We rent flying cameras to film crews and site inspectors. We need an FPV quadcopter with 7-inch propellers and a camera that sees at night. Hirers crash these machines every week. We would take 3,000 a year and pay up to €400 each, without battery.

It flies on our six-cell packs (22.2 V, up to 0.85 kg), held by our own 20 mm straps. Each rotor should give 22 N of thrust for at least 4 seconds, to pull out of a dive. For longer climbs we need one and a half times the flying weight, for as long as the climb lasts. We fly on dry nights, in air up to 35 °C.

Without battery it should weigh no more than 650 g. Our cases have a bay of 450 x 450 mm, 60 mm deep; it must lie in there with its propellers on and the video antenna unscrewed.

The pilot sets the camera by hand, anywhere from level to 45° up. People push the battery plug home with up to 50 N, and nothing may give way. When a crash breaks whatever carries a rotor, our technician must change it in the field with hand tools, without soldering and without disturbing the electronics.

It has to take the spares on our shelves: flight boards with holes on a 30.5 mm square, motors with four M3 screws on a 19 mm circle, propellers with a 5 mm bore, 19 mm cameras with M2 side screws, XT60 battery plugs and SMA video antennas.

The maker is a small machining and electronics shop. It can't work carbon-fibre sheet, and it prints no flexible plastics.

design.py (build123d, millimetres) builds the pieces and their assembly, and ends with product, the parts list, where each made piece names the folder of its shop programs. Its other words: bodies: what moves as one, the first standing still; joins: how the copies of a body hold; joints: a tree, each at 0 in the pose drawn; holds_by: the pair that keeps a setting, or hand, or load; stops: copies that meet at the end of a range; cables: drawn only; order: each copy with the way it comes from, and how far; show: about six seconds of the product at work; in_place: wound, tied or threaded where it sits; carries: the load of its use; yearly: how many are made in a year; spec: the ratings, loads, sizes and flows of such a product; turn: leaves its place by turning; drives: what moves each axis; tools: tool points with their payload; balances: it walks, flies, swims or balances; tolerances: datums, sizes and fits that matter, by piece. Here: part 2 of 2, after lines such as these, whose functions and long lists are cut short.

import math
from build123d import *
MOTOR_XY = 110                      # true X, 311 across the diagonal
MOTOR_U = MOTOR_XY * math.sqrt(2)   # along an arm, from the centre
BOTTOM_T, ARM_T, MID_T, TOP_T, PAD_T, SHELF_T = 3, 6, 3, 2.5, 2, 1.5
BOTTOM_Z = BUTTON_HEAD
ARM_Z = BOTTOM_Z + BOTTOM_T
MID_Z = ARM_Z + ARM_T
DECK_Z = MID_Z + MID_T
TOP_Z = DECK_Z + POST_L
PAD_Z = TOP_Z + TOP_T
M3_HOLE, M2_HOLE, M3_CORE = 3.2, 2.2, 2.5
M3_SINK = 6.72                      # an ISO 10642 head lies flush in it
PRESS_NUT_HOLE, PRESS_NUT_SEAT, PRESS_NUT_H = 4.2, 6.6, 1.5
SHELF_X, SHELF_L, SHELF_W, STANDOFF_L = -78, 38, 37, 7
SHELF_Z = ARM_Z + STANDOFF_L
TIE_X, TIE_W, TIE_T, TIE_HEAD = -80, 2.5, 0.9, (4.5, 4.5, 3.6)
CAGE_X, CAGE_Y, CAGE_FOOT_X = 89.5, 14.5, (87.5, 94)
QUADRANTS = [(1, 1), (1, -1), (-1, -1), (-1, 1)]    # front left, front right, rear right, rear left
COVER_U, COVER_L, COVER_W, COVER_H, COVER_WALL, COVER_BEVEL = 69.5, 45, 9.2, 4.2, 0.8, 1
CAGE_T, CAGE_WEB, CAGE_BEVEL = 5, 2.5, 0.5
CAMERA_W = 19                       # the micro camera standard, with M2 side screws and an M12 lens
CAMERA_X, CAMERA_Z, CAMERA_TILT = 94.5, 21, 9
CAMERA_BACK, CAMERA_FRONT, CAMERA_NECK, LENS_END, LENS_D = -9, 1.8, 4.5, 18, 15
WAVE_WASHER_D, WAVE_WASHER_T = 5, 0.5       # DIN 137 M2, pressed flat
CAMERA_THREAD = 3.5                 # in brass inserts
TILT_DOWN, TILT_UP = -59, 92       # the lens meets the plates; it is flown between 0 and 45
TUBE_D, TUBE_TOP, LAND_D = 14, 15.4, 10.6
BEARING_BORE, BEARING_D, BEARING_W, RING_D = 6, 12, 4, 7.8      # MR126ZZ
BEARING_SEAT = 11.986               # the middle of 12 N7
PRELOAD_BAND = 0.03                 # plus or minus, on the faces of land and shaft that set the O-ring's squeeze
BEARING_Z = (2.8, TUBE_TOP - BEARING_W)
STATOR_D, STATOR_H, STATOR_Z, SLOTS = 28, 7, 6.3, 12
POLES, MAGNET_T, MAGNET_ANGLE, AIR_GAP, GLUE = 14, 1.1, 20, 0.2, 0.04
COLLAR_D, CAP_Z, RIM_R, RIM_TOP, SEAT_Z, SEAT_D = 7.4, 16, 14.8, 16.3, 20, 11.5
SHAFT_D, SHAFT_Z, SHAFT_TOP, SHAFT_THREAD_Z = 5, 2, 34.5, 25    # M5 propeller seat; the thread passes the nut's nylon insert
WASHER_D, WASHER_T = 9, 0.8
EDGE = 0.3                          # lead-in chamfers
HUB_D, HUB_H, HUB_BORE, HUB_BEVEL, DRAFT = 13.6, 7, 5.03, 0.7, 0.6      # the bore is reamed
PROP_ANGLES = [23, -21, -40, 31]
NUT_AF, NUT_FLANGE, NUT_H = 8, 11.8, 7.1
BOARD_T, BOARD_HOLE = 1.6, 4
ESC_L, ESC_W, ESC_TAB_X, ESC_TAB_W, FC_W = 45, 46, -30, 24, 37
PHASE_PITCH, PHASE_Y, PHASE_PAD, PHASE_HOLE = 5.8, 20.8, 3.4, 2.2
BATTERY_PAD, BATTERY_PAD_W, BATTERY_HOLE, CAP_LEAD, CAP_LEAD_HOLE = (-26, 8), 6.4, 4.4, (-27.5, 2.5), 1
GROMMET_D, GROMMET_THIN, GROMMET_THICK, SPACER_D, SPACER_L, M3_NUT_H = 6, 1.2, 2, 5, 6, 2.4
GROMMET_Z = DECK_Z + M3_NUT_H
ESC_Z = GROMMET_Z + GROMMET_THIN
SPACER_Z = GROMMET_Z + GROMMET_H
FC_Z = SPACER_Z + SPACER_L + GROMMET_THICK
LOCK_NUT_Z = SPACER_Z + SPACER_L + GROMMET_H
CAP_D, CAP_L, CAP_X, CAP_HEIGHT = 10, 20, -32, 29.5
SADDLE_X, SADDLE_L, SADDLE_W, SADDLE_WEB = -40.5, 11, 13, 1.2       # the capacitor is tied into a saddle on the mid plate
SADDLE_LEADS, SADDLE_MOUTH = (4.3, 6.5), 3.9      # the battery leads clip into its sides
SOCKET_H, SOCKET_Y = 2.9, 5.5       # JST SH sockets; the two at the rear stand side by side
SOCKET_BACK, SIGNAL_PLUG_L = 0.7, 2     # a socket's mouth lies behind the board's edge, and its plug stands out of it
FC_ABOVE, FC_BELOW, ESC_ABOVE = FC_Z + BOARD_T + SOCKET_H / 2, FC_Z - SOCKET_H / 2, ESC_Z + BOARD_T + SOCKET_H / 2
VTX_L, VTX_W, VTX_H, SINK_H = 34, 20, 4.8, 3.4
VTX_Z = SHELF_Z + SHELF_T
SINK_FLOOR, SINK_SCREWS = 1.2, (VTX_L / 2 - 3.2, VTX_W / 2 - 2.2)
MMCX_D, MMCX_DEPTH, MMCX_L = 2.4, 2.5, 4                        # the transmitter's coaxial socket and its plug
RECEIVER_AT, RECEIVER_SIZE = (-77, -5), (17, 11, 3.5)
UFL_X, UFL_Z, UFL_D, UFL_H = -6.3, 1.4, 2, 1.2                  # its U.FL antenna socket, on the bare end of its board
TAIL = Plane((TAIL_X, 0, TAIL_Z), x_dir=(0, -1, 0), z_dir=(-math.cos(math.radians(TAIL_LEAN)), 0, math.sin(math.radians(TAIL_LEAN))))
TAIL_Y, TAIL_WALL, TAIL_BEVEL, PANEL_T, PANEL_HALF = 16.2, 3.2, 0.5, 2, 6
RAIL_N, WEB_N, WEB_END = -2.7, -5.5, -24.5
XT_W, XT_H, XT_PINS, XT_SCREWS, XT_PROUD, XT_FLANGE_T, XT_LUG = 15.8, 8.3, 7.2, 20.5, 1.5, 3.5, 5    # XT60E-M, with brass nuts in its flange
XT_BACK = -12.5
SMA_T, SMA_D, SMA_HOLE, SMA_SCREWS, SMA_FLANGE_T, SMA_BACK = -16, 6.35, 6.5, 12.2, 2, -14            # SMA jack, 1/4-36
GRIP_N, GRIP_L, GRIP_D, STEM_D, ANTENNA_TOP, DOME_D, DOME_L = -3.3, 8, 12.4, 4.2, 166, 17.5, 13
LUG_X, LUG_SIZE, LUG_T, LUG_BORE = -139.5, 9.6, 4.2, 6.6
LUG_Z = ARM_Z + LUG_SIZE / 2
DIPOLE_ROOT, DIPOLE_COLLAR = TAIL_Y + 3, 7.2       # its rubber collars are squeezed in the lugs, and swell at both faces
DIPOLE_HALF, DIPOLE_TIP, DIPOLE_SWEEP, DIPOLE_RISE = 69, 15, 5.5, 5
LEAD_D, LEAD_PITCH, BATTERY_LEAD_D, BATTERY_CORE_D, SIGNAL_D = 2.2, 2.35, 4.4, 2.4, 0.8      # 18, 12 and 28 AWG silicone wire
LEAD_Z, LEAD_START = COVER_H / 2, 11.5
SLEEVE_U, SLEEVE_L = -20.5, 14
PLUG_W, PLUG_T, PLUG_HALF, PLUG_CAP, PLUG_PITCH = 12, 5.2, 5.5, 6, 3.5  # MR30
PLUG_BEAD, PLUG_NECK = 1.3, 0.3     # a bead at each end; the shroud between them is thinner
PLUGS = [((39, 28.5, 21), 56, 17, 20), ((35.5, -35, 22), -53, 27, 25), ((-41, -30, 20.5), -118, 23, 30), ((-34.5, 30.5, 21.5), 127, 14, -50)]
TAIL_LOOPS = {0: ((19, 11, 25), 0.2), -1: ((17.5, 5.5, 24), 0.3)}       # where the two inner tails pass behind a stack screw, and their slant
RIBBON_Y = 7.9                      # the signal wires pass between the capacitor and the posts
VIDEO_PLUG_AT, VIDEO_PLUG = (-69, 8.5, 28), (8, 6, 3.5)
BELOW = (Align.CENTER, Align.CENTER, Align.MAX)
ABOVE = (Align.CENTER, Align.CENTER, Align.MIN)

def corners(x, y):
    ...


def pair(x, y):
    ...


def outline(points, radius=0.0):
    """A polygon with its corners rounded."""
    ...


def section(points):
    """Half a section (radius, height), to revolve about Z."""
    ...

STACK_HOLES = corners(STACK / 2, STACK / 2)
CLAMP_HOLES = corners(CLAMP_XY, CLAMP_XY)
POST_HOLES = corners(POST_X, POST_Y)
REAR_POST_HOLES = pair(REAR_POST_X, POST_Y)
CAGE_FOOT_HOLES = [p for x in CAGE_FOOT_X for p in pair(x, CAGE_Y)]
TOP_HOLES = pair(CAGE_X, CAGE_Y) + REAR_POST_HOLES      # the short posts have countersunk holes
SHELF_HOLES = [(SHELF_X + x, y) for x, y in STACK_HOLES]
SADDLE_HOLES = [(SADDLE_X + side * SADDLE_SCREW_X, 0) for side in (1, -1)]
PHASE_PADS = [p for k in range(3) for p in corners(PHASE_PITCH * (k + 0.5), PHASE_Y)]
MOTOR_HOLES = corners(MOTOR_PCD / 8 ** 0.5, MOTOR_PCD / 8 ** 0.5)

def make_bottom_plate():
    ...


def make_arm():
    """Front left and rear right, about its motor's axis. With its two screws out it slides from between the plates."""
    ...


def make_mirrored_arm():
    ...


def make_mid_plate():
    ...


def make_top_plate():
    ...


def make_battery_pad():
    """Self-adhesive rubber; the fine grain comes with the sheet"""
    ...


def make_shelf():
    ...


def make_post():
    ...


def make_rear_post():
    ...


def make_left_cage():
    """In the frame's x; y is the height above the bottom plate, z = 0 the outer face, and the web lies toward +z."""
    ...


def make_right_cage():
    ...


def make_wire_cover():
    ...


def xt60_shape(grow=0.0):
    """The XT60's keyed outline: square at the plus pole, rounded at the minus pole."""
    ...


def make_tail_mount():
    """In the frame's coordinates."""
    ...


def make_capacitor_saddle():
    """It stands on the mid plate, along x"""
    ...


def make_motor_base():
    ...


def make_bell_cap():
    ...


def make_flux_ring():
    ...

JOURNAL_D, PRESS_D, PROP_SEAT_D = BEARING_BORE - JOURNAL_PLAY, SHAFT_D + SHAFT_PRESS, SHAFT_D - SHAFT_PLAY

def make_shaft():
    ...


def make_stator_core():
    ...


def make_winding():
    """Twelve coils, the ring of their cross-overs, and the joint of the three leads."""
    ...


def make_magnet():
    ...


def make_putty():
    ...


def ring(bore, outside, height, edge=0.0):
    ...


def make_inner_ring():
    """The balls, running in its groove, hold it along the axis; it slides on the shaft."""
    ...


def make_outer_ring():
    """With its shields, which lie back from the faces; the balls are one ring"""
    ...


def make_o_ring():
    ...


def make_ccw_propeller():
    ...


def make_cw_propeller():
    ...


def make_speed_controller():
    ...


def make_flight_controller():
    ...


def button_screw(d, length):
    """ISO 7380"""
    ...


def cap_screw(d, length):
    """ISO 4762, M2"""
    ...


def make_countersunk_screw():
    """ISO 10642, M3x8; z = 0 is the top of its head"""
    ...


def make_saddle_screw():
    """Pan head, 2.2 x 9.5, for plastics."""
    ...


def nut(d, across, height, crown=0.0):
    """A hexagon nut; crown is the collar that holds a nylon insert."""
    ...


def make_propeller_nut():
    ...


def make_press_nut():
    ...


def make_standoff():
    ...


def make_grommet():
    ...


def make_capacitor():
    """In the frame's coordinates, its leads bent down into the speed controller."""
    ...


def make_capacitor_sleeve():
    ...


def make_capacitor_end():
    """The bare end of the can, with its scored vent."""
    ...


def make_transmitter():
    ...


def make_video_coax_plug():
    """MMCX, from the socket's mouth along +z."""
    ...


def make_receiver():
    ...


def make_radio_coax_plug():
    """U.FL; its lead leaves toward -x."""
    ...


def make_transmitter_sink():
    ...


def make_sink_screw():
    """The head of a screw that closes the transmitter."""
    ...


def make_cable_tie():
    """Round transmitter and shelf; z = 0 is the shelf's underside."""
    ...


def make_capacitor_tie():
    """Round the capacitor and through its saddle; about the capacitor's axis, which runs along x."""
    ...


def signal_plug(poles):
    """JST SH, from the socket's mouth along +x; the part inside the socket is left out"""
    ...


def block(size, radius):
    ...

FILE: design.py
def make_camera_body():
    """It looks along +x, and tilts about y."""
    with BuildPart() as body:
        with BuildSketch(Plane.YZ.offset(CAMERA_FRONT)) as front:
            RectangleRounded(CAMERA_W, CAMERA_W, 2)
        with BuildSketch(Plane.YZ.offset(CAMERA_NECK)):
            RectangleRounded(LENS_D - 0.5, LENS_D - 0.5, 6)
        loft()
        extrude(front.sketch, CAMERA_BACK - CAMERA_FRONT)
        with Locations(Plane.XZ.offset(CAMERA_W / 2), Plane.ZX.offset(CAMERA_W / 2)):
            Hole(2 / 2, CAMERA_THREAD)
    return body.part


def make_camera_lens():
    head = LENS_END - 7
    with BuildPart() as lens:
        revolve(outline([(CAMERA_NECK, 0), (CAMERA_NECK, LENS_D / 2), (CAMERA_NECK + 2.2, LENS_D / 2), (CAMERA_NECK + 2.2, 6), (head - 1, 6), (head, LENS_D / 2), (LENS_END - 0.6, LENS_D / 2),
                         (LENS_END, LENS_D / 2 - 0.6), (LENS_END, 5.8), (LENS_END - 1.6, 4.6), (LENS_END - 1.6, 0)]), Axis.X)
        with Locations(Plane.YZ.offset(CAMERA_NECK + 1.1)), PolarLocations(LENS_D / 2, 30):     # the lock ring's knurl
            Box(0.6, 0.6, 2.2, mode=Mode.SUBTRACT)
    return lens.part


def make_lens_glass():
    with BuildPart() as glass:
        with BuildSketch():
            with BuildLine():
                Polyline((LENS_END - 0.7, 0), (LENS_END - 1.6, 0), (LENS_END - 1.6, 3))
                RadiusArc((LENS_END - 1.6, 3), (LENS_END - 0.7, 0), 5.45)
            make_face()
        revolve(axis=Axis.X)
    return glass.part


def make_battery_socket():
    """In the tail's slope: the shroud comes through the panel, the flange lies behind it."""
    with BuildPart() as socket:
        extrude(Pos(0, 0, XT_PROUD) * xt60_shape(), XT_BACK + 3 - XT_PROUD)
        with BuildSketch(Plane.XY.offset(-PANEL_T)):
            SlotOverall(XT_SCREWS + XT_LUG, XT_LUG)
        extrude(amount=-XT_FLANGE_T)
        extrude(Pos(0, 0, XT_PROUD) * xt60_shape(-0.8), -7.5, mode=Mode.SUBTRACT)
        with Locations((XT_SCREWS / 2, 0), (-XT_SCREWS / 2, 0)):
            Hole(2.5 / 2)
        with Locations((XT_PINS / 2, 0), (-XT_PINS / 2, 0)):
            Hole(3.5 / 2)
    return socket.part


def make_socket_pin():
    with BuildPart() as pin:
        revolve(section([(0, XT_BACK), (1.75, XT_BACK), (1.75, 0.2), (1.3, 0.8), (0.8, 0.8), (0.8, -3), (0, -3)]), Axis.Z)
    return pin.part


def make_antenna_jack():
    """In the tail's slope, on the antenna's axis."""
    behind = WEB_N - PANEL_T
    with BuildPart() as jack:
        revolve(section([(0, SMA_BACK), (1.6, SMA_BACK), (1.6, behind - 4), (2.7, behind - 4), (2.7, behind), (SMA_D / 2, behind), (SMA_D / 2, GRIP_N + 5), (0, GRIP_N + 5)]), Axis.Z)
        with BuildSketch(Plane.XY.offset(behind)):
            SlotOverall(SMA_SCREWS + 4.6, 6.8, rotation=90)
        extrude(amount=-SMA_FLANGE_T)
        with Locations(*pair(0, SMA_SCREWS / 2)):
            Hole(2 / 2)
    return jack.part


def make_video_antenna():
    """Its lobed coupling nut, sleeve and stem."""
    top = GRIP_N + GRIP_L
    with BuildPart() as antenna:
        with BuildSketch(Plane.XY.offset(GRIP_N)):
            Circle(GRIP_D / 2)
            with PolarLocations(GRIP_D / 2 + 0.4, 8, 22.5):
                Circle(1.6, mode=Mode.SUBTRACT)
        extrude(amount=GRIP_L)
        revolve(section([(0, top), (3.5, top), (3.5, top + 6), (2.9, top + 7), (2.9, top + 9.5), (2.6, top + 10), (2.6, top + 14), (STEM_D / 2, top + 15),
                         (STEM_D / 2, ANTENNA_TOP - DOME_L - 2.5), (0, ANTENNA_TOP - DOME_L - 2.5)]), Axis.Z)
        with Locations((0, 0, GRIP_N)):
            Cylinder(SMA_D / 2, 5, align=ABOVE, mode=Mode.SUBTRACT)
        with Locations((0, 0, top - 0.8)):      # the gap in which the nut turns on the stem
            add(ring(7, 8.4, 0.8), mode=Mode.SUBTRACT)
    return antenna.part


def make_antenna_dome():
    low = ANTENNA_TOP - DOME_L
    with BuildPart() as dome:
        with Locations((0, 0, low)):
            Cylinder(DOME_D / 2, DOME_L, align=ABOVE)
            fillet(dome.edges().filter_by(GeomType.CIRCLE), 2)
            Cone(STEM_D / 2 + 0.6, STEM_D / 2 + 1.8, 2.5, align=BELOW)
        with Locations((0, 0, ANTENNA_TOP)):    # the sunk end face
            Cylinder(DOME_D / 2 - 2.4, 0.3, align=BELOW, mode=Mode.SUBTRACT)
    return dome.part


def make_dipole():
    """The rubber bar of the receiver's T antenna, along y, with a collar for each lug."""
    collar = DIPOLE_COLLAR / 2
    with BuildPart() as dipole:
        revolve(outline([(0, 0), (3.2, 0), (3.2, 4), (2.5, 4.4), (2.5, TAIL_Y - LUG_T - 1.2), (collar, TAIL_Y - LUG_T - 0.6), (collar, TAIL_Y + 0.6),
                         (2, TAIL_Y + 1.2), (2, DIPOLE_ROOT), (0, DIPOLE_ROOT)]), Axis.Y)
        mirror(about=Plane.XZ)
    return dipole.part


def make_dipole_wire():
    reach = DIPOLE_HALF - DIPOLE_ROOT
    with BuildPart() as wire:
        revolve(outline([(0, 0.1), (1, 0.1), (1, reach - DIPOLE_TIP), (1.6, reach - DIPOLE_TIP + 0.6), (1.6, reach - 1), (0.8, reach), (0, reach)]), Axis.Y)
    return wire.part


def solder_joint(across, lead):
    with BuildPart() as bead:
        with BuildSketch(Plane.XZ):
            Ellipse(across / 2, lead + 0.4)
            Rectangle(across, 2 * lead, align=(Align.MIN, Align.MIN), mode=Mode.INTERSECT)
        revolve(axis=Axis.Z)
    return bead.part


def plug_half(reach):
    """Half of a mated MR30 pair, about the pair's middle: its bead lies toward +x, and its shroud reaches back to x = reach."""
    with BuildPart() as plug:
        for x, length, less in ((PLUG_HALF, PLUG_BEAD, 0), (PLUG_HALF - PLUG_BEAD, PLUG_HALF - PLUG_BEAD - reach, PLUG_NECK)):
            with BuildSketch(Plane.YZ.offset(x)):
                RectangleRounded(PLUG_W - 2 * less, PLUG_T - 2 * less, 1.8 - less)
            extrude(amount=-length)
    return plug.part


def make_motor_plug():
    return plug_half(PLUG_BEAD + PLUG_NECK - PLUG_HALF)


def make_motor_socket():
    """What lies inside the plug's shroud is left out"""
    return plug_half(PLUG_HALF - PLUG_BEAD - PLUG_NECK)


def make_plug_cap():
    with BuildPart() as cap:
        for x, less in ((PLUG_HALF, 0.2), (PLUG_HALF + PLUG_CAP, 1)):
            with BuildSketch(Plane.YZ.offset(x)):
                RectangleRounded(PLUG_W - less, PLUG_T - less, 1.6)
        loft()
        with Locations(Plane.YZ.offset(PLUG_HALF + PLUG_CAP)), GridLocations(PLUG_PITCH, 0, 3, 1):
            Hole(LEAD_D / 2 + 0.2, PLUG_CAP)
    return cap.part


def make_lead_sleeve():
    with BuildPart() as sleeve:
        with BuildSketch(Plane.YZ):
            SlotOverall(2 * LEAD_PITCH + LEAD_D + 1.2, LEAD_D + 1.2)
            SlotOverall(2 * LEAD_PITCH + LEAD_D + 0.1, LEAD_D + 0.1, mode=Mode.SUBTRACT)
        extrude(amount=SLEEVE_L / 2, both=True)
    return sleeve.part


# ================================================================ Places
FLIP = Rot(180, 0, 0)
RADIAL = [Rot(0, 0, math.degrees(math.atan2(sy, sx))) for sx, sy in QUADRANTS]      # +x runs out along an arm
MOTORS = [turn * Pos(MOTOR_U, 0, MID_Z) for turn in RADIAL]
ROTORS = [Pos(x, y, MID_Z) * Rot(0, 0, angle) for (x, y), angle in zip(corners(MOTOR_XY, MOTOR_XY), PROP_ANGLES)]
ARMS = [turn * Pos(MOTOR_U, 0, ARM_Z) for turn in RADIAL]
CAMERA = Pos(CAMERA_X, 0, CAMERA_Z) * Rot(0, -CAMERA_TILT, 0)
CAMERA_PIVOTS = [CAMERA * Rot(turn, 0, 0) * Pos(0, 0, CAMERA_W / 2 + CAGE_WEB) for turn in (-90, 90)]
ANTENNA = TAIL.location * Pos(0, SMA_T, 0)
RADIO_SOCKET = Pos(*RECEIVER_AT, ARM_Z) * Pos(UFL_X, 0, UFL_Z)
VIDEO_SOCKET = Pos(SHELF_X - VTX_L / 2, 0, VTX_Z + VTX_H / 2) * Rot(0, -90, 0)
PLUG_PLACES = [Pos(*at) * Rot(0, 0, heading) * Rot(0, droop, 0) * Rot(roll, 0, 0) for at, heading, droop, roll in PLUGS]
PLUG_HALVES = [place * Rot(0, 0, turn) for place in PLUG_PLACES for turn in (0, 180)]

if __name__ == "__main__":
    arm, mirrored_arm, post_short, post_long, cover = make_arm(), make_mirrored_arm(), make_post(), make_rear_post(), make_wire_cover()
    base, core, winding, bell, flux_ring, magnet, shaft = make_motor_base(), make_stator_core(), make_winding(), make_bell_cap(), make_flux_ring(), make_magnet(), make_shaft()
    inner_ring, outer_ring, o_ring, washer = make_inner_ring(), make_outer_ring(), make_o_ring(), ring(M3_HOLE, WASHER_D, WASHER_T)
    cw, ccw, propeller_nut = make_cw_propeller(), make_ccw_propeller(), make_propeller_nut()
    m3 = {length: button_screw(3, length) for length in (6, 8, 10, 12, 18, 25)}
    m2_short, m2_long, m2_cap, socket_screw = button_screw(2, 4), button_screw(2, 6), cap_screw(2, 6), button_screw(2.5, 6)
    countersunk_screw = make_countersunk_screw()
    press_nut, plain_nut, lock_nut, standoff = make_press_nut(), nut(3, 5.5, M3_NUT_H), nut(3, 5.5, M3_NUT_H, 1.6), make_standoff()
    grommet, spacer, pin, wave_washer = make_grommet(), ring(M3_HOLE, SPACER_D, SPACER_L), make_socket_pin(), ring(M2_HOLE, WAVE_WASHER_D, WAVE_WASHER_T)
    plug, socket, putty, cap_sleeve, sink_screw, saddle_screw = make_motor_plug(), make_motor_socket(), make_putty(), make_capacitor_sleeve(), make_sink_screw(), make_saddle_screw()
    plug_cap, sleeve, bead, dipole_wire = make_plug_cap(), make_lead_sleeve(), solder_joint(PHASE_PAD, LEAD_D), make_dipole_wire()
    battery_bead, harness_plug, rear_plug = solder_joint(BATTERY_PAD_W, BATTERY_CORE_D), signal_plug(8), signal_plug(4)
    assembly = Compound(children=[
        Pos(0, 0, BOTTOM_Z) * make_bottom_plate(),  # Bottom plate-1
        *[place * arm for place in ARMS[0::2]],  # Arm
        *[place * mirrored_arm for place in ARMS[1::2]],  # Mirrored arm
        Pos(0, 0, MID_Z) * make_mid_plate(),  # Mid plate-1
        Pos(0, 0, TOP_Z) * make_top_plate(),  # Top plate-1
        Pos(0, 0, PAD_Z) * make_battery_pad(),  # Battery pad-1
        *[Pos(*p, DECK_Z) * post_short for p in POST_HOLES],  # Post
        *[Pos(*p, ARM_Z) * post_long for p in REAR_POST_HOLES],  # Rear post
        Pos(0, CAGE_Y + CAGE_T / 2, ARM_Z) * Rot(90, 0, 0) * make_left_cage(),  # Left cage-1
        Pos(0, -CAGE_Y - CAGE_T / 2, ARM_Z) * Rot(90, 0, 0) * make_right_cage(),  # Right cage-1
        Location() * make_tail_mount(),  # Tail mount-1
        Pos(SHELF_X, 0, SHELF_Z) * make_shelf(),  # Shelf-1
        *[turn * Pos(COVER_U, 0, MID_Z) * cover for turn in RADIAL],  # Wire cover
        *[Pos(*p, DECK_Z - PRESS_NUT_H) * press_nut for p in CLAMP_HOLES],  # Press nut
        *[Pos(*p, BOTTOM_Z) * FLIP * m3[12] for p in CLAMP_HOLES],  # Arm screw
        *[Pos(*p, BOTTOM_Z) * FLIP * m3[18] for p in POST_HOLES],  # Post screw
        *[Pos(*p, BOTTOM_Z) * FLIP * m3[8] for p in REAR_POST_HOLES + CAGE_FOOT_HOLES],  # Bottom screw
        *[Pos(*p, PAD_Z) * m3[8] for p in TOP_HOLES],  # Top screw
        *[Pos(*p, PAD_Z) * countersunk_screw for p in POST_HOLES],  # Countersunk screw
        *[place * base for place in MOTORS],  # Motor base
        *[place * core for place in MOTORS],  # Stator core
        *[place * winding for place in MOTORS],  # Winding
        *[place * Pos(0, 0, z) * outer_ring for place in MOTORS for z in BEARING_Z],  # Outer ring
        *[place * Pos(0, 0, z) * inner_ring for place in ROTORS for z in BEARING_Z],  # Inner ring
        *[place * shaft for place in ROTORS],  # Shaft
        *[place * bell for place in ROTORS],  # Bell cap
        *[place * flux_ring for place in ROTORS],  # Flux ring
        *[place * Rot(0, 0, k * 360 / POLES) * Pos(0, 0, STATOR_Z) * magnet for place in ROTORS for k in range(POLES)],  # Magnet
        *[place * putty for place in ROTORS],  # Balancing putty
        *[place * Pos(0, 0, (SHAFT_Z + BEARING_Z[0]) / 2) * o_ring for place in ROTORS],  # O-ring
        *[place * Pos(0, 0, SHAFT_Z - WASHER_T) * washer for place in ROTORS],  # Shaft washer
        *[place * Pos(0, 0, SHAFT_Z - WASHER_T) * FLIP * m3[6] for place in ROTORS],  # Shaft screw
        *[place * Pos(*p, -ARM_T) * FLIP * m3[10] for place in MOTORS for p in MOTOR_HOLES],  # Motor screw
        *[place * Pos(0, 0, SEAT_Z) * cw for place in ROTORS[0::2]],  # CW propeller
        *[place * Pos(0, 0, SEAT_Z) * ccw for place in ROTORS[1::2]],  # CCW propeller
        *[place * Pos(0, 0, SEAT_Z + HUB_H) * propeller_nut for place in ROTORS],  # Propeller nut
        *[place * Pos(SLEEVE_U, 0, LEAD_Z) * sleeve for place in MOTORS],  # Lead sleeve
        *[place * plug for place in PLUG_HALVES[0::2]],  # Motor plug
        *[place * socket for place in PLUG_HALVES[1::2]],  # Motor socket
        *[place * plug_cap for place in PLUG_HALVES],  # Plug cap
        *[Pos(*p, MID_Z) * FLIP * m3[25] for p in STACK_HOLES],  # Stack screw
        *[Pos(*p, DECK_Z) * plain_nut for p in STACK_HOLES],  # Stack nut
        *[Pos(*p, z) * turn * grommet for z, turn in ((GROMMET_Z, Location()), (LOCK_NUT_Z, FLIP)) for p in STACK_HOLES],  # Grommet
        *[Pos(*p, SPACER_Z) * spacer for p in STACK_HOLES],  # Spacer
        *[Pos(*p, LOCK_NUT_Z) * lock_nut for p in STACK_HOLES],  # Lock nut
        Pos(0, 0, ESC_Z) * make_speed_controller(),  # Speed controller-1
        *[Pos(*p, ESC_Z + BOARD_T) * bead for p in PHASE_PADS],  # Solder joint
        *[Pos(*p, ESC_Z + BOARD_T) * battery_bead for p in pair(*BATTERY_PAD)],  # Battery solder joint
        Pos(0, 0, FC_Z) * make_flight_controller(),  # Flight controller-1
        Location() * make_capacitor(),  # Capacitor-1
        Location() * make_capacitor_end(),  # Capacitor end-1
        *[Pos(0, y, 0) * cap_sleeve for _, y in pair(*CAP_LEAD)],  # Capacitor sleeve
        Pos(SADDLE_X, 0, DECK_Z) * make_capacitor_saddle(),  # Capacitor saddle-1
        *[Pos(*p, MID_Z) * FLIP * saddle_screw for p in SADDLE_HOLES],  # Saddle screw
        Pos(SADDLE_X, 0, CAP_HEIGHT) * make_capacitor_tie(),  # Capacitor tie-1
        *[Pos(length / 2 - SOCKET_BACK, 0, z) * harness_plug for length, z in ((ESC_L, ESC_ABOVE), (FC_W, FC_BELOW))],  # Harness plug
        Pos(FC_W / 2 - SOCKET_BACK, 0, FC_ABOVE) * signal_plug(3),  # Camera lead plug-1
        *[Pos(SOCKET_BACK - FC_W / 2, y, z) * Rot(0, 0, 180) * rear_plug for y, z in ((SOCKET_Y, FC_ABOVE), (-SOCKET_Y, FC_BELOW))],  # Rear lead plug
        *[Pos(*p, ARM_Z) * standoff for p in SHELF_HOLES],  # Standoff
        *[Pos(*p, BOTTOM_Z) * FLIP * m2_long for p in SHELF_HOLES],  # Standoff screw
        *[Pos(*p, VTX_Z) * m2_short for p in SHELF_HOLES],  # Shelf screw
        Pos(SHELF_X, 0, VTX_Z) * make_transmitter(),  # Transmitter-1
        Pos(SHELF_X, 0, VTX_Z + VTX_H) * make_transmitter_sink(),  # Transmitter heat sink-1
        *[Pos(SHELF_X + x, y, VTX_Z + VTX_H + SINK_FLOOR) * sink_screw for x, y in corners(*SINK_SCREWS)],  # Heat sink screw
        VIDEO_SOCKET * make_video_coax_plug(),  # Video coax plug-1
        Pos(TIE_X, 0, SHELF_Z) * make_cable_tie(),  # Cable tie-1
        Pos(*VIDEO_PLUG_AT) * Pos(0, 0, -VIDEO_PLUG[2] / 2) * block(VIDEO_PLUG, 0.4),  # Video plug-1
        Pos(*RECEIVER_AT, ARM_Z) * make_receiver(),  # Receiver-1
        RADIO_SOCKET * make_radio_coax_plug(),  # Radio coax plug-1
        CAMERA * make_camera_body(),  # Camera-1
        CAMERA * make_camera_lens(),  # Lens-1
        CAMERA * make_lens_glass(),  # Lens glass-1
        CAMERA * Pos(-4.5, 0, CAMERA_W / 2) * block((5, 9, 1.8), 0.3),  # Camera socket-1
        *[place * wave_washer for place in CAMERA_PIVOTS],  # Camera washer
        *[place * Pos(0, 0, WAVE_WASHER_T) * m2_cap for place in CAMERA_PIVOTS],  # Camera screw
        TAIL.location * make_battery_socket(),  # Battery socket-1
        *[TAIL.location * Pos(side * XT_PINS / 2, 0, 0) * pin for side in (-1, 1)],  # Socket pin
        *[TAIL.location * Pos(side * XT_SCREWS / 2, 0, 0) * socket_screw for side in (-1, 1)],  # Socket screw
        ANTENNA * make_antenna_jack(),  # Antenna jack-1
        *[ANTENNA * Pos(*p, WEB_N) * m2_short for p in pair(0, SMA_SCREWS / 2)],  # Jack screw
        ANTENNA * make_video_antenna(),  # Video antenna-1
        ANTENNA * make_antenna_dome(),  # Antenna dome-1
        Pos(LUG_X, 0, LUG_Z) * make_dipole(),  # T antenna-1
        *[Pos(LUG_X, side * DIPOLE_ROOT, LUG_Z) * Rot(0, 0, 90 - side * (90 + DIPOLE_SWEEP)) * Rot(DIPOLE_RISE, 0, 0) * dipole_wire for side in (1, -1)],  # Antenna wire
    ])


# ================================================================ Wiring
def through(body, *points):
    """Points of a cable on one body, each a place and a direction."""
    return [[body, list(Vector(at)), list(Vector(way).normalized())] for at, way in points]


def seen(place, at, way):
    """A place and a direction, given on a piece that stands at place."""
    return (place * Pos(*at)).position, (place * Pos(*way)).position - place.position


def phase_leads(k):
    """A motor's three leads to its plug, and the three tails from the plug to the speed controller."""
    (sx, sy), motor, plug, leads = QUADRANTS[k], MOTORS[k], PLUG_PLACES[k], []
    hand, mouth, pad_z = sx * sy, PLUG_HALF + PLUG_CAP, ESC_Z + BOARD_T + LEAD_D / 2
    for pole in (1, 0, -1):
        w, y = hand * pole * LEAD_PITCH, hand * pole * PLUG_PITCH
        leads.append(through("frame", seen(motor, (-LEAD_START, w, LEAD_Z), (-1, 0, 0)), seen(motor, (COVER_U + 1 - MOTOR_U, w, LEAD_Z), (-1, 0, 0)),
                             seen(plug, (mouth - 1, y, 0), (-1, 0, 0)), seen(plug, (PLUG_HALF - 1, y, 0), (-1, 0, 0))))
        pad, entry = Vector(sx * PHASE_PITCH * (1.5 + pole), sy * PHASE_Y, pad_z), seen(plug, (1 - mouth, y, 0), (1, 0, 0))
        if pole in TAIL_LOOPS:
            loop, slant = TAIL_LOOPS[pole]
            way = [(pad, (0, -sy, 0.4)), ((sx * loop[0], sy * loop[1], loop[2]), (sx, sy * slant, 0))]
        else:       # one plain arc
            chord = (entry[0] - pad).normalized()
            way = [(pad, chord * 2 * chord.dot(entry[1]) - entry[1])]
        leads.append(through("frame", *way, entry, seen(plug, (1 - PLUG_HALF, y, 0), (1, 0, 0))))
    return [{"d": LEAD_D, "finish": "black rubber", "through": lead} for lead in leads]


def battery_lead(side, colour):
    low, high = ESC_Z + BOARD_T + BATTERY_LEAD_D / 2, VTX_Z + VTX_H + SINK_H + TIE_T + BATTERY_LEAD_D / 2 + 0.6
    back, y, clipped = (-1, 0, 0), side * (BATTERY_LEAD_D / 2 + 0.2), (side * SADDLE_LEADS[0], DECK_Z + SADDLE_LEADS[1])
    return {"d": BATTERY_LEAD_D, "finish": colour, "through": through(
        "frame", ((BATTERY_PAD[0], side * BATTERY_PAD[1], low), (-1, -side, -0.1)), ((SADDLE_X + SADDLE_L / 2, *clipped), back), ((SADDLE_X - SADDLE_L / 2, *clipped), back),
        ((SHELF_X + VTX_L / 2 - 2, y, high), back), ((-92, y, high), back),
        (seen(TAIL.location, (-side * XT_PINS / 2, 0, XT_BACK), (0, 0, 1))[0], (-1, 0, 0.3)))}


def ribbon(colours, *points):
    """Signal wires side by side, 1 mm apart across the frame; each point is (body, place, direction)."""
    return [{"d": SIGNAL_D, "finish": f"{colour} rubber", "through": [
        through(body, (Vector(at) + Vector(0, k - (len(colours) - 1) / 2, 0), way))[0] for body, at, way in points]} for k, colour in enumerate(colours)]


AHEAD, ASTERN, DOWN = (1, 0, 0), (-1, 0, 0), (0, 0, -1)
RECEIVER_Z = ARM_Z + RECEIVER_SIZE[2] / 2
# Rails:  VBAT 22.2 V (25.2 full), 10 A in a hover: XT60 socket, two 12 AWG leads, speed controller with its capacitors and clamping diode.
#         Each of its four processors reads the shunts, works out its motor's share from throttle and speed, and throttles back
#         after 1 s at 42 A or 5 s at 37 A, to a lasting 12.5 A: 170, 148 and 50 A in all.
#         A pole conducts two thirds of the time, so an MR30 carries 34 A rms for 1 s, 30 A for 5 s and 10 A for good.
#         10 V 0.2 A for the gate drivers and 3.3 V 0.05 A for their processors: regulators on the speed controller.
#         5 V 0.5 A, 9 V 0.7 A and 3.3 V 0.2 A: regulators on the flight controller, fed with VBAT through the 8-way harness.
# Motors: each has a bridge of six MOSFETs on the speed controller, three 18 AWG leads and an MR30 plug; it brakes them and reads their back-EMF.
# Harness: VBAT, ground, four motor signals, current signal, telemetry.
# Camera: 5 V, ground, video.   Transmitter: 9 V, ground, video, control; coax to the SMA jack.   Receiver: 5 V, ground, two serial lines; coax to the T antenna.
# Inertial sensor and barometer are on the flight controller. There is no stop button: the radio disarms the drives, and the battery plug isolates them.
# As is usual on such aircraft there is no fuse, which would drop it from the sky: the XT60 is keyed, and the flight controller watches the voltage.
CABLES = [
    *(lead for k in range(4) for lead in phase_leads(k)),
    battery_lead(1, "red rubber"), battery_lead(-1, "black rubber"),
    *ribbon(["red", "black", "white", "white", "white", "white", "blue", "red"], ("frame", (ESC_L / 2, 0, ESC_ABOVE), AHEAD), ("frame", (33, 0, 18), AHEAD),
            ("frame", (39, 0, 24), (0, 0, 1)), ("frame", (33, 0, 29), ASTERN), ("frame", (FC_W / 2, 0, FC_BELOW), ASTERN)),
    *ribbon(["red", "black", "yellow"], ("frame", (FC_W / 2, 0, FC_ABOVE), AHEAD), ("frame", (42, 0, FC_ABOVE), AHEAD), ("frame", (53, 0, 21), (0.3, 0, -1)),
            ("frame", (64, 0, 9), AHEAD), ("frame", (75, 0, 21), (0.3, 0, 1)),      # slack for the whole tilt
            ("camera", *seen(CAMERA, (-7, 0, CAMERA_W / 2 + 0.9), AHEAD))),
    *ribbon(["red", "black", "blue", "yellow"], ("frame", (-FC_W / 2, SOCKET_Y, FC_ABOVE), ASTERN), ("frame", (-34, RIBBON_Y, FC_ABOVE), ASTERN), ("frame", (-52, RIBBON_Y, 29), (-1, 0, -0.2)),
            ("frame", Vector(VIDEO_PLUG_AT) + Vector(VIDEO_PLUG[0] / 2, 0, 0), ASTERN)),
    *ribbon(["black"] * 4, ("frame", Vector(VIDEO_PLUG_AT) - Vector(VIDEO_PLUG[0] / 2, 0, 0), ASTERN), ("frame", (-92, RIBBON_Y, 29), ASTERN), ("frame", (-100.5, RIBBON_Y, 21), DOWN),
            ("frame", (SHELF_X - VTX_L / 2, RIBBON_Y - 1, VTX_Z + VTX_H / 2), AHEAD)),
    *ribbon(["red", "black", "white", "yellow"], ("frame", (-FC_W / 2, -SOCKET_Y, FC_BELOW), ASTERN), ("frame", (-32, -RIBBON_Y, FC_BELOW), ASTERN), ("frame", (-50, -RIBBON_Y, 26), (-1, 0, -0.2)),
            ("frame", (-56, -RIBBON_Y, 19), DOWN), ("frame", (-56, -RIBBON_Y, 11), DOWN), ("frame", (-61, -7, RECEIVER_Z), ASTERN),
            ("frame", (RECEIVER_AT[0] + RECEIVER_SIZE[0] / 2, RECEIVER_AT[1], RECEIVER_Z), ASTERN)),
    {"d": 1.8, "finish": "black rubber", "through": through("frame", seen(VIDEO_SOCKET, (0, 0, MMCX_L), (0, 0, 1)), ((-114, 0, 11), ASTERN), seen(ANTENNA, (0, 0, SMA_BACK), (0, 0, 1)))},
    {"d": 1.1, "finish": "grey rubber", "through": through("frame", seen(RADIO_SOCKET, (-UFL_D - 1, 0, UFL_H), ASTERN), ((-115, 0, RECEIVER_Z), ASTERN),
                                                           ((LUG_X + 3.25, 0, LUG_Z), ASTERN))},
]


# ================================================================ Product
def copies(name, count, first=1):
    return [f"{name}-{k}" for k in range(first, first + count)]


def thread(d, pitch, start, end, male=False):
    return {"male": male, "d": d, "pitch": pitch, "from": list(start), "to": list(end)}


def put(names, way=None, travel=0):
    return {"put": [names] if isinstance(names, str) else names, **({"from": list(way), "travel": travel} if way else {})}


UP, OUT, IN = (0, 0, 1), tuple(TAIL.z_dir), tuple(-TAIL.z_dir)
ROTOR_NAMES = ["front left rotor", "front right rotor", "rear right rotor", "rear left rotor"]
PROPELLERS = ["CW propeller-1", "CCW propeller-1", "CW propeller-2", "CCW propeller-2"]
CAMERA_PARTS = ["Camera-1", "Lens-1", "Lens glass-1", "Camera socket-1"]
ARM_COPIES = ["Arm-1", "Mirrored arm-1", "Arm-2", "Mirrored arm-2"]
CAGES = ["Left cage-1", "Right cage-1"]

THREAD_LOCKED = {       # each kind of screw, and what its copies go into
    "Shaft screw": copies("Shaft", 4), "Motor screw": [base for base in copies("Motor base", 4) for _ in MOTOR_HOLES], "Arm screw": copies("Press nut", 4),
    "Post screw": copies("Post", 4), "Bottom screw": copies("Rear post", 2) + CAGES * 2, "Top screw": CAGES + copies("Rear post", 2),
    "Countersunk screw": copies("Post", 4),
    "Stack screw": copies("Stack nut", 4), "Standoff screw": copies("Standoff", 4), "Shelf screw": copies("Standoff", 4),
    "Socket screw": ["Battery socket-1"] * 2, "Jack screw": ["Antenna jack-1"] * 2,
}


def magnets(n):
    return copies("Magnet", POLES, POLES * (n - 1) + 1)


def motor_steps(n):
    low, high = 2 * n - 1, 2 * n
    return {"group": f"motor {n}", "steps": [
        put(f"Motor base-{n}"), put([f"Outer ring-{low}", f"Inner ring-{low}"], DOWN, 10), put([f"Outer ring-{high}", f"Inner ring-{high}"], UP, 8),
        put([f"Stator core-{n}", f"Winding-{n}"], UP, 18),
        {"group": f"bell {n}", "steps": [put(f"Bell cap-{n}"), put(f"Shaft-{n}", DOWN, 25), put(f"Flux ring-{n}", DOWN, 5), put(magnets(n), DOWN, 12),
                                         put(f"Balancing putty-{n}", DOWN, 4)]},     # on the balancing machine, until 3 mg or less is left at the rim
        put(f"@bell {n}", UP, 20), put(f"O-ring-{n}", DOWN, 6), put(f"Shaft washer-{n}", DOWN, 6), put(f"Shaft screw-{n}", DOWN, 10)]}


def motor_joins(n):
    # The outer rings are pressed in with retaining compound for 150 C, which holds them when the aluminium tube is hot
    return [*([ring_copy, f"Motor base-{n}", "press"] for ring_copy in copies("Outer ring", 2, 2 * n - 1)), [f"Stator core-{n}", f"Motor base-{n}", "glue"],
            [f"Shaft-{n}", f"Bell cap-{n}", "press"], [f"Flux ring-{n}", f"Bell cap-{n}", "glue"], *([m, f"Flux ring-{n}", "glue"] for m in magnets(n) + [f"Balancing putty-{n}"])]


def made(folder, material, finish, **more):
    return {"folder": folder, "material": material, "finish": finish, **more}


def bought(name, finish, material, grams, **more):
    return {"bought": name, "finish": finish, "material": material, "grams": grams, **more}


def screw(size, finish="stainless steel"):
    return {"bought": size, "finish": finish}


def small_screw(length):
    return bought(f"button head socket screw M2x{length}", "stainless steel", "stainless steel 304", 0.2, threads=[thread(2, 0.4, (0, 0, 0), (0, 0, -length), True)])


LAMINATE, CARBON, ANODISED, ARM_BLACK = "phenolic laminate", "#26272a plastic", "#1c1c1f anodised", "#26272a anodised"
STATOR = "wound brushless motor stator 2807, 12 slots, 1300 rpm/V, 25 V 37 A 750 W"
BEARING = "ball bearing MR126ZZ 6x12x4, radial play MC4, width within 0.04"      # 8 to 13 um, of which the seat takes 5
CAMERA_UNIT = "low-light FPV camera, 19 mm, M12 lens, 5 V 1 W"
TRANSMITTER = "video transmitter 5.8 GHz 1.6 W, 9 V 0.7 A, with heat sink"
XT60 = "battery connector XT60E-M, panel mount, 60 A lasting, 180 A for seconds"
MR30 = "motor connector pair MR30 with caps, three poles, 15 A lasting, 30 A for seconds"
CAPACITOR = "electrolytic capacitor 1000 uF 35 V, low ESR, 10 x 20"
DIPOLE = "T dipole antenna 900 MHz with coax lead"
VIDEO_ANTENNA = "antenna 5.8 GHz RHCP, SMA, 150 mm"

product = {
    "name": "7-inch FPV quadcopter with low-light camera",
    "yearly": 3000,
    "balances": True,
    "pieces": {
        "Bottom plate": made("bottom_plate", LAMINATE, CARBON),
        "Arm": made("arm", "aluminium 7075-T6", ARM_BLACK),
        "Mirrored arm": made("mirrored_arm", "aluminium 7075-T6", ARM_BLACK),
        "Mid plate": made("mid_plate", LAMINATE, CARBON),
        "Top plate": made("top_plate", LAMINATE, "#3c3d40 plastic"),
        "Shelf": made("shelf", LAMINATE, CARBON),
        "Battery pad": made("battery_pad", "rubber", "#2c2d2f rubber"),
        "Post": made("post", "aluminium 6061-T6", ANODISED),
        "Rear post": made("rear_post", "aluminium 6061-T6", ANODISED),
        "Left cage": made("left_cage", "aluminium 7075-T6", ANODISED),
        "Right cage": made("right_cage", "aluminium 7075-T6", ANODISED),
        "Tail mount": made("tail_mount", "PA12", "#18181a plastic"),
        "Capacitor saddle": made("capacitor_saddle", "PA12", "#18181a plastic"),
        "Wire cover": made("wire_cover", "PC", "#2a2a2c plastic"),
        "Motor base": made("motor_base", "aluminium 7075-T6", ANODISED),
        "Bell cap": made("bell_cap", "aluminium 7075-T6", ANODISED),
        "Flux ring": made("flux_ring", "mild steel S235", "#1c1c1f paint"),
        "Shaft": made("shaft", "stainless steel 420", "stainless steel"),
        "CW propeller": made("cw_propeller", "PC", "#b9b7ba clear plastic"),
        "CCW propeller": made("ccw_propeller", "PC", "#b9b7ba clear plastic"),
        "Speed controller": made("speed_controller", "FR4", "black plastic"),
        "Flight controller": made("flight_controller", "FR4", "black plastic"),
        "Stator core": bought(STATOR, "#24402f paint", "electrical steel M270-35A", 10),
        "Winding": bought(STATOR, "copper", "copper", 10),
        "Magnet": bought("arc magnet N52H, 7 x 5.3 x 1.1", "nickel", "neodymium", 0.29),
        "Balancing putty": bought("epoxy balancing putty", "#2f6fb0 plastic", "epoxy", 0.003),
        "Outer ring": bought(BEARING, "steel", "bearing steel 100Cr6", 1.2),
        "Inner ring": bought(BEARING, "steel", "bearing steel 100Cr6", 0.5),
        "O-ring": {"bought": "ORING 6x1"},
        "Shaft washer": bought("washer ISO 7093 M3", "steel", "stainless steel 304", 0.35),
        "Shaft screw": screw("ISO7380 M3x6"),
        "Motor screw": screw("ISO7380 M3x10"),
        "Arm screw": screw("ISO7380 M3x12"),
        "Post screw": screw("ISO7380 M3x18"),
        "Bottom screw": screw("ISO7380 M3x8"),
        "Top screw": screw("ISO7380 M3x8"),
        "Countersunk screw": bought("countersunk socket screw ISO 10642 M3x8", "stainless steel", "stainless steel 304", 0.6,
                                    threads=[thread(3, 0.5, (0, 0, (3 - M3_SINK) / 2), (0, 0, -8), True)]),
        "Stack screw": screw("ISO7380 M3x25", "blackened steel"),
        "Socket screw": screw("ISO7380 M2.5x6"),
        "Camera screw": screw("ISO4762 M2x6"),
        "Camera washer": screw("DIN137 M2"),
        "Saddle screw": screw("TAPPING 2.2x9.5", "blackened steel"),
        "Standoff screw": small_screw(6),
        "Shelf screw": small_screw(4),
        "Jack screw": small_screw(4),
        "Press nut": screw("CLINCH M3", "blackened steel"),
        "Stack nut": screw("ISO4032 M3", "blackened steel"),
        "Lock nut": screw("ISO10511 M3", "blackened steel"),
        "Propeller nut": bought("flanged nylon-insert nut DIN 6926 M5", "blackened steel", "mild steel S235", 1.9, threads=[thread(SHAFT_D, 0.8, (0, 0, 0), (0, 0, NUT_H))]),
        "Standoff": bought("hexagon standoff M2 x 7, female", ANODISED, "aluminium 6061-T6", 0.2, threads=[thread(2, 0.4, (0, 0, 0), (0, 0, STANDOFF_L))]),
        "Grommet": bought("damping grommet M3 for a 4 mm hole", "#9db4d0 rubber", "silicone", 0.1),
        "Spacer": bought("nylon spacer 3.2 x 5 x 6", "black plastic", "PA6", 0.1),
        "Capacitor": bought(CAPACITOR, "black plastic", "aluminium", 2.6),
        "Capacitor end": bought(CAPACITOR, "aluminium", "aluminium", 0.1),
        "Capacitor sleeve": bought("PTFE sleeving 0.9 x 1.5", "black plastic", "PTFE", 0.03),
        "Transmitter": bought(TRANSMITTER, "#b3122a paint", "aluminium", 8),
        "Transmitter heat sink": bought(TRANSMITTER, ANODISED, "aluminium", 3.5),
        "Heat sink screw": bought(TRANSMITTER, "stainless steel", "stainless steel 304", 0.1),
        "Video coax plug": bought("coaxial plug MMCX, crimped on the jack's pigtail", "gold", "brass C360", 0.3),
        "Radio coax plug": bought("coaxial plug U.FL, crimped on the T antenna's lead", "gold", "phosphor bronze", 0.05),
        "Cable tie": bought("cable tie 2.5 x 100", "black plastic", "PA6", 0.2),
        "Video plug": bought("in-line connector pair JST GH, four poles", "white plastic", "PA6", 0.4),
        "Receiver": bought("radio receiver 900 MHz, 5 V 0.1 A, sleeved", "black plastic", "FR4", 1.5),
        "Camera": bought(CAMERA_UNIT, "#333134 plastic", "ABS", 5.5, threads=[thread(2, 0.4, (0, side * CAMERA_W / 2, 0), (0, side * (CAMERA_W / 2 - CAMERA_THREAD), 0)) for side in (1, -1)]),
        "Lens": bought(CAMERA_UNIT, "black plastic", "ABS", 3),
        "Lens glass": bought(CAMERA_UNIT, "#5a1622 plastic", "glass", 0.04),
        "Camera socket": bought(CAMERA_UNIT, "#d8cfb4 plastic", "PA6", 0.1),
        "Battery socket": bought(XT60, "#f2b400 plastic", "PA6", 2, threads=[thread(2.5, 0.45, (x, 0, -PANEL_T), (x, 0, -PANEL_T - XT_FLANGE_T)) for x in (XT_SCREWS / 2, -XT_SCREWS / 2)]),
        "Socket pin": bought(XT60, "gold", "brass C360", 1),
        "Antenna jack": bought("SMA jack, two-hole flange, with pigtail", "gold", "brass C360", 3, threads=[
            thread(SMA_D, 0.706, (0, 0, GRIP_N + 5), (0, 0, WEB_N), True),
            *(thread(2, 0.4, (*p, WEB_N - PANEL_T), (*p, WEB_N - PANEL_T - SMA_FLANGE_T)) for p in pair(0, SMA_SCREWS / 2))]),
        "Video antenna": bought(VIDEO_ANTENNA, "black plastic", "PVC", 9, threads=[thread(SMA_D, 0.706, (0, 0, GRIP_N), (0, 0, GRIP_N + 5))]),
        "Antenna dome": bought(VIDEO_ANTENNA, "#d8283c plastic", "PC", 2.5),
        "T antenna": bought(DIPOLE, "black rubber", "rubber", 2),
        "Antenna wire": bought(DIPOLE, "black plastic", "spring steel", 0.6, flexible=True),
        "Solder joint": bought("lead-free solder", "tin", "tin", 0.12),
        "Battery solder joint": bought("lead-free solder", "tin", "tin", 0.5),
        "Capacitor tie": bought("cable tie 2.5 x 100", "black plastic", "PA6", 0.2),
        "Harness plug": bought("plug JST SH, eight poles", "white plastic", "PA6", 0.1),
        "Camera lead plug": bought("plug JST SH, three poles", "white plastic", "PA6", 0.04),
        "Rear lead plug": bought("plug JST SH, four poles", "white plastic", "PA6", 0.05),
        "Motor socket": bought(MR30, "#f7c600 plastic", "PA6", 1),
        "Motor plug": bought(MR30, "#f7c600 plastic", "PA6", 1),
        "Plug cap": bought(MR30, "#4a4b50 plastic", "PA6", 0.2),
        "Lead sleeve": bought("heat-shrink sleeve 6 mm", "black rubber", "PVC", 0.1),
    },
    "bodies": {
        "frame": ["Bottom plate-1"],
        **{name: [*(f"{piece}-{n}" for piece in ("Shaft", "Bell cap", "Flux ring", "Balancing putty", "O-ring", "Shaft washer", "Shaft screw", "Propeller nut")),
                  PROPELLERS[n - 1], *copies("Inner ring", 2, 2 * n - 1), *magnets(n)] for n, name in enumerate(ROTOR_NAMES, 1)},
        "camera": CAMERA_PARTS + copies("Camera screw", 2) + copies("Camera washer", 2),
    },
    "joins": [
        *(join for n in range(1, 5) for join in motor_joins(n)),
        *([nut_copy, "Mid plate-1", "press"] for nut_copy in copies("Press nut", 4)),
        *([f"Wire cover-{n}", arm_copy, "glue"] for n, arm_copy in enumerate(ARM_COPIES, 1)),
        ["Battery pad-1", "Top plate-1", "glue"], ["Receiver-1", "Bottom plate-1", "glue"], ["Transmitter-1", "Shelf-1", "glue"],
        *([screw_copy, tapped, "glue"] for name, holes in THREAD_LOCKED.items() for screw_copy, tapped in zip(copies(name, len(holes)), holes)),
        ["Cable tie-1", "Transmitter heat sink-1", "tie"], ["Cable tie-1", "Shelf-1", "tie"], ["Capacitor tie-1", "Capacitor-1", "tie"], ["Capacitor tie-1", "Capacitor saddle-1", "tie"],
        *([bead_copy, "Speed controller-1", "solder"] for bead_copy in copies("Solder joint", 12) + copies("Battery solder joint", 2)),
        ["Capacitor-1", "Speed controller-1", "solder"], ["T antenna-1", "Tail mount-1", "press"],
        *(["Tail mount-1", post_copy, "press"] for post_copy in copies("Rear post", 2)),
        ["Radio coax plug-1", "Receiver-1", "press"], ["Video coax plug-1", "Transmitter-1", "press"],
    ],
    "joints": [
        *({"name": name, "type": "hinge", "on": "frame", "moves": name, "at": list(place.position), "axis": [0, 0, way]} for name, place, way in zip(ROTOR_NAMES, ROTORS, (-1, 1, -1, 1))),
        {"name": "camera tilt", "type": "hinge", "on": "frame", "moves": "camera", "at": [CAMERA_X, 0, CAMERA_Z], "axis": [0, -1, 0],
         "range": [TILT_DOWN - CAMERA_TILT, TILT_UP - CAMERA_TILT], "holds_by": ["Camera washer-1", "Left cage-1"]},
    ],
    "stops": [{"joint": "camera tilt", "at": TILT_DOWN - CAMERA_TILT, "between": ["Lens-1", "Bottom plate-1"]},
              {"joint": "camera tilt", "at": TILT_UP - CAMERA_TILT, "between": ["Lens-1", "Top plate-1"]}],
    # 1300 rpm/V is 7.3 mN m an ampere: 0.27 N m at 37 A, 0.31 at 42 A; 21,500 rpm under the propeller. The rails above give the times for which they are held
    "drives": [{"joint": name, "by": [f"Stator core-{n}", f"Flux ring-{n}"], "rated": 0.27, "peak": 0.31, "speed": 21500 * 6, "brake": False} for n, name in enumerate(ROTOR_NAMES, 1)],
    "tools": [{"on": "Battery pad-1", "at": [0, 0, PAD_Z + PAD_T], "payload_kg": 0.85}],        # its six-cell battery
    "carries": [{"on": ["Battery pad-1"], "newtons": 55}],        # that battery at full thrust
    "tolerances": {
        "Motor base": {"general": "ISO 2768-mK", "features": [
            *({"at": [BEARING_SEAT / 2, 0, z + BEARING_W / 2], "size": "JS7"} for z in BEARING_Z),
            *({"at": [(LAND_D + BEARING_SEAT) / 4, 0, z], "place": PRELOAD_BAND} for z in (BEARING_Z[0] + BEARING_W, BEARING_Z[1]))]},
        "Shaft": {"general": "ISO 2768-mK", "features": [{"at": [JOURNAL_D / 2 - 2 * EDGE, 0, SHAFT_Z], "place": PRELOAD_BAND}]},
    },
    "cables": CABLES,
    "order": [
        put("Bottom plate-1"),
        {"group": "deck", "steps": [put("Mid plate-1"), put(copies("Press nut", 4), UP, 6), put(copies("Stack screw", 4), DOWN, 30), put(copies("Stack nut", 4), UP, 26),
                                    put("Capacitor saddle-1", UP, 5), put(copies("Saddle screw", 2), DOWN, 12)]},
        put(ARM_COPIES[0::2], UP, 10), put("@deck", UP, 10),
        *(put(ARM_COPIES[k], (*QUADRANTS[k], 0), 70) for k in (1, 3)),       # slid in between the plates, as a spare arm is
        put(copies("Arm screw", 4), DOWN, 16), put(copies("Post", 4), UP, 10), put(copies("Post screw", 4), DOWN, 22),
        *(step for n in range(1, 5) for step in (motor_steps(n), put(f"@motor {n}", UP, 10))), put(copies("Motor screw", 16), DOWN, 14),
        put(copies("Wire cover", 4), UP, 8), put(copies("Lead sleeve", 4), None) | {"in_place": "threaded"},
        {"group": "speed controller", "steps": [put("Speed controller-1"), put(copies("Grommet", 4), UP, 8), put(["Capacitor-1", "Capacitor end-1"], UP, 8),
                                                put(copies("Capacitor sleeve", 2)) | {"in_place": "threaded"}]},
        put("@speed controller", UP, 25),
        put(copies("Solder joint", 12), UP, 5), put("Capacitor tie-1") | {"in_place": "tied"},
        *(put([f"Motor plug-{n}", f"Motor socket-{n}", *copies("Plug cap", 2, 2 * n - 1)], (0, sy, 0.5), 30) for n, (_, sy) in enumerate(QUADRANTS, 1)),
        put(copies("Spacer", 4), UP, 20),
        {"group": "flight controller", "steps": [put("Flight controller-1"), put(copies("Grommet", 4, 5), DOWN, 8)]},
        put("@flight controller", UP, 15), put(copies("Lock nut", 4), UP, 8),
        put(copies("Harness plug", 2) + ["Camera lead plug-1"], AHEAD, 5), put(copies("Rear lead plug", 2), ASTERN, 4),
        put("Receiver-1", UP, 10), put(copies("Standoff", 4), UP, 10), put(copies("Standoff screw", 4), DOWN, 10),
        put(copies("Rear post", 2), UP, 10), put(copies("Bottom screw", 2), DOWN, 12),
        {"group": "tail", "steps": [
            put("Tail mount-1"), put(["Battery socket-1", *copies("Socket pin", 2)], IN, 35), put(copies("Socket screw", 2), OUT, 10),
            put("Antenna jack-1", IN, 30), put(copies("Jack screw", 2), OUT, 10),
            # With its lead hanging through the slit, then turned until the lead points forward
            put(["T antenna-1", *copies("Antenna wire", 2)], (0, 1, 0), 90) | {"turn": {"at": [LUG_X, 0, LUG_Z], "axis": [0, 1, 0], "angle": 90}}]},
        put("@tail", UP, 36), put("Radio coax plug-1", UP, 30),       # while the receiver lies open
        {"group": "transmitter", "steps": [put("Shelf-1"), put(["Transmitter-1", "Transmitter heat sink-1", *copies("Heat sink screw", 4)], UP, 10), put("Cable tie-1") | {"in_place": "tied"}]},
        put("@transmitter", UP, 30), put(copies("Shelf screw", 4), UP, 8), put("Video plug-1", UP, 15),
        put("Video coax plug-1", ASTERN, 5), put(copies("Battery solder joint", 2), UP, 5),      # the socket's leads, laid over the transmitter and clipped into the saddle
        {"group": "nose", "steps": [put(CAMERA_PARTS), *(put(piece, (0, side, 0), 12) for n, side, cage in zip((1, 2), (1, -1), CAGES)
                                                       for piece in (cage, f"Camera washer-{n}", f"Camera screw-{n}"))]},
        put("@nose", UP, 10), put(copies("Bottom screw", 4, 3), DOWN, 12),
        put("Top plate-1", UP, 15), put(copies("Top screw", 4) + copies("Countersunk screw", 4), UP, 12), put("Battery pad-1", UP, 6),
        put(["Video antenna-1", "Antenna dome-1"], OUT, 12),
        put(PROPELLERS, UP, 18), put(copies("Propeller nut", 4), UP, 10),
    ],
    "show": [
        {"move": {"camera tilt": -20}, "seconds": 0.4}, {"move": {"camera tilt": 60}, "seconds": 0.9}, {"move": {"camera tilt": 16}, "seconds": 0.6},
        {"move": {name: 360 for name in ROTOR_NAMES}, "seconds": 1.4},
        {"move": {name: 2880 for name in ROTOR_NAMES}, "seconds": 3, "steady": True},
    ],
    "spec": {"grams": 530, "volts": 22.2, "mates": [["Mid plate-1", "holes 30.5"], ["Motor base-1", "PCD 19"]],
             "loads": [{"on": "Shaft-1", "newtons": 22, "way": list(UP)}, {"on": "Battery socket-1", "newtons": 50, "way": list(IN)}]},      # a rotor's thrust; the battery's plug
}
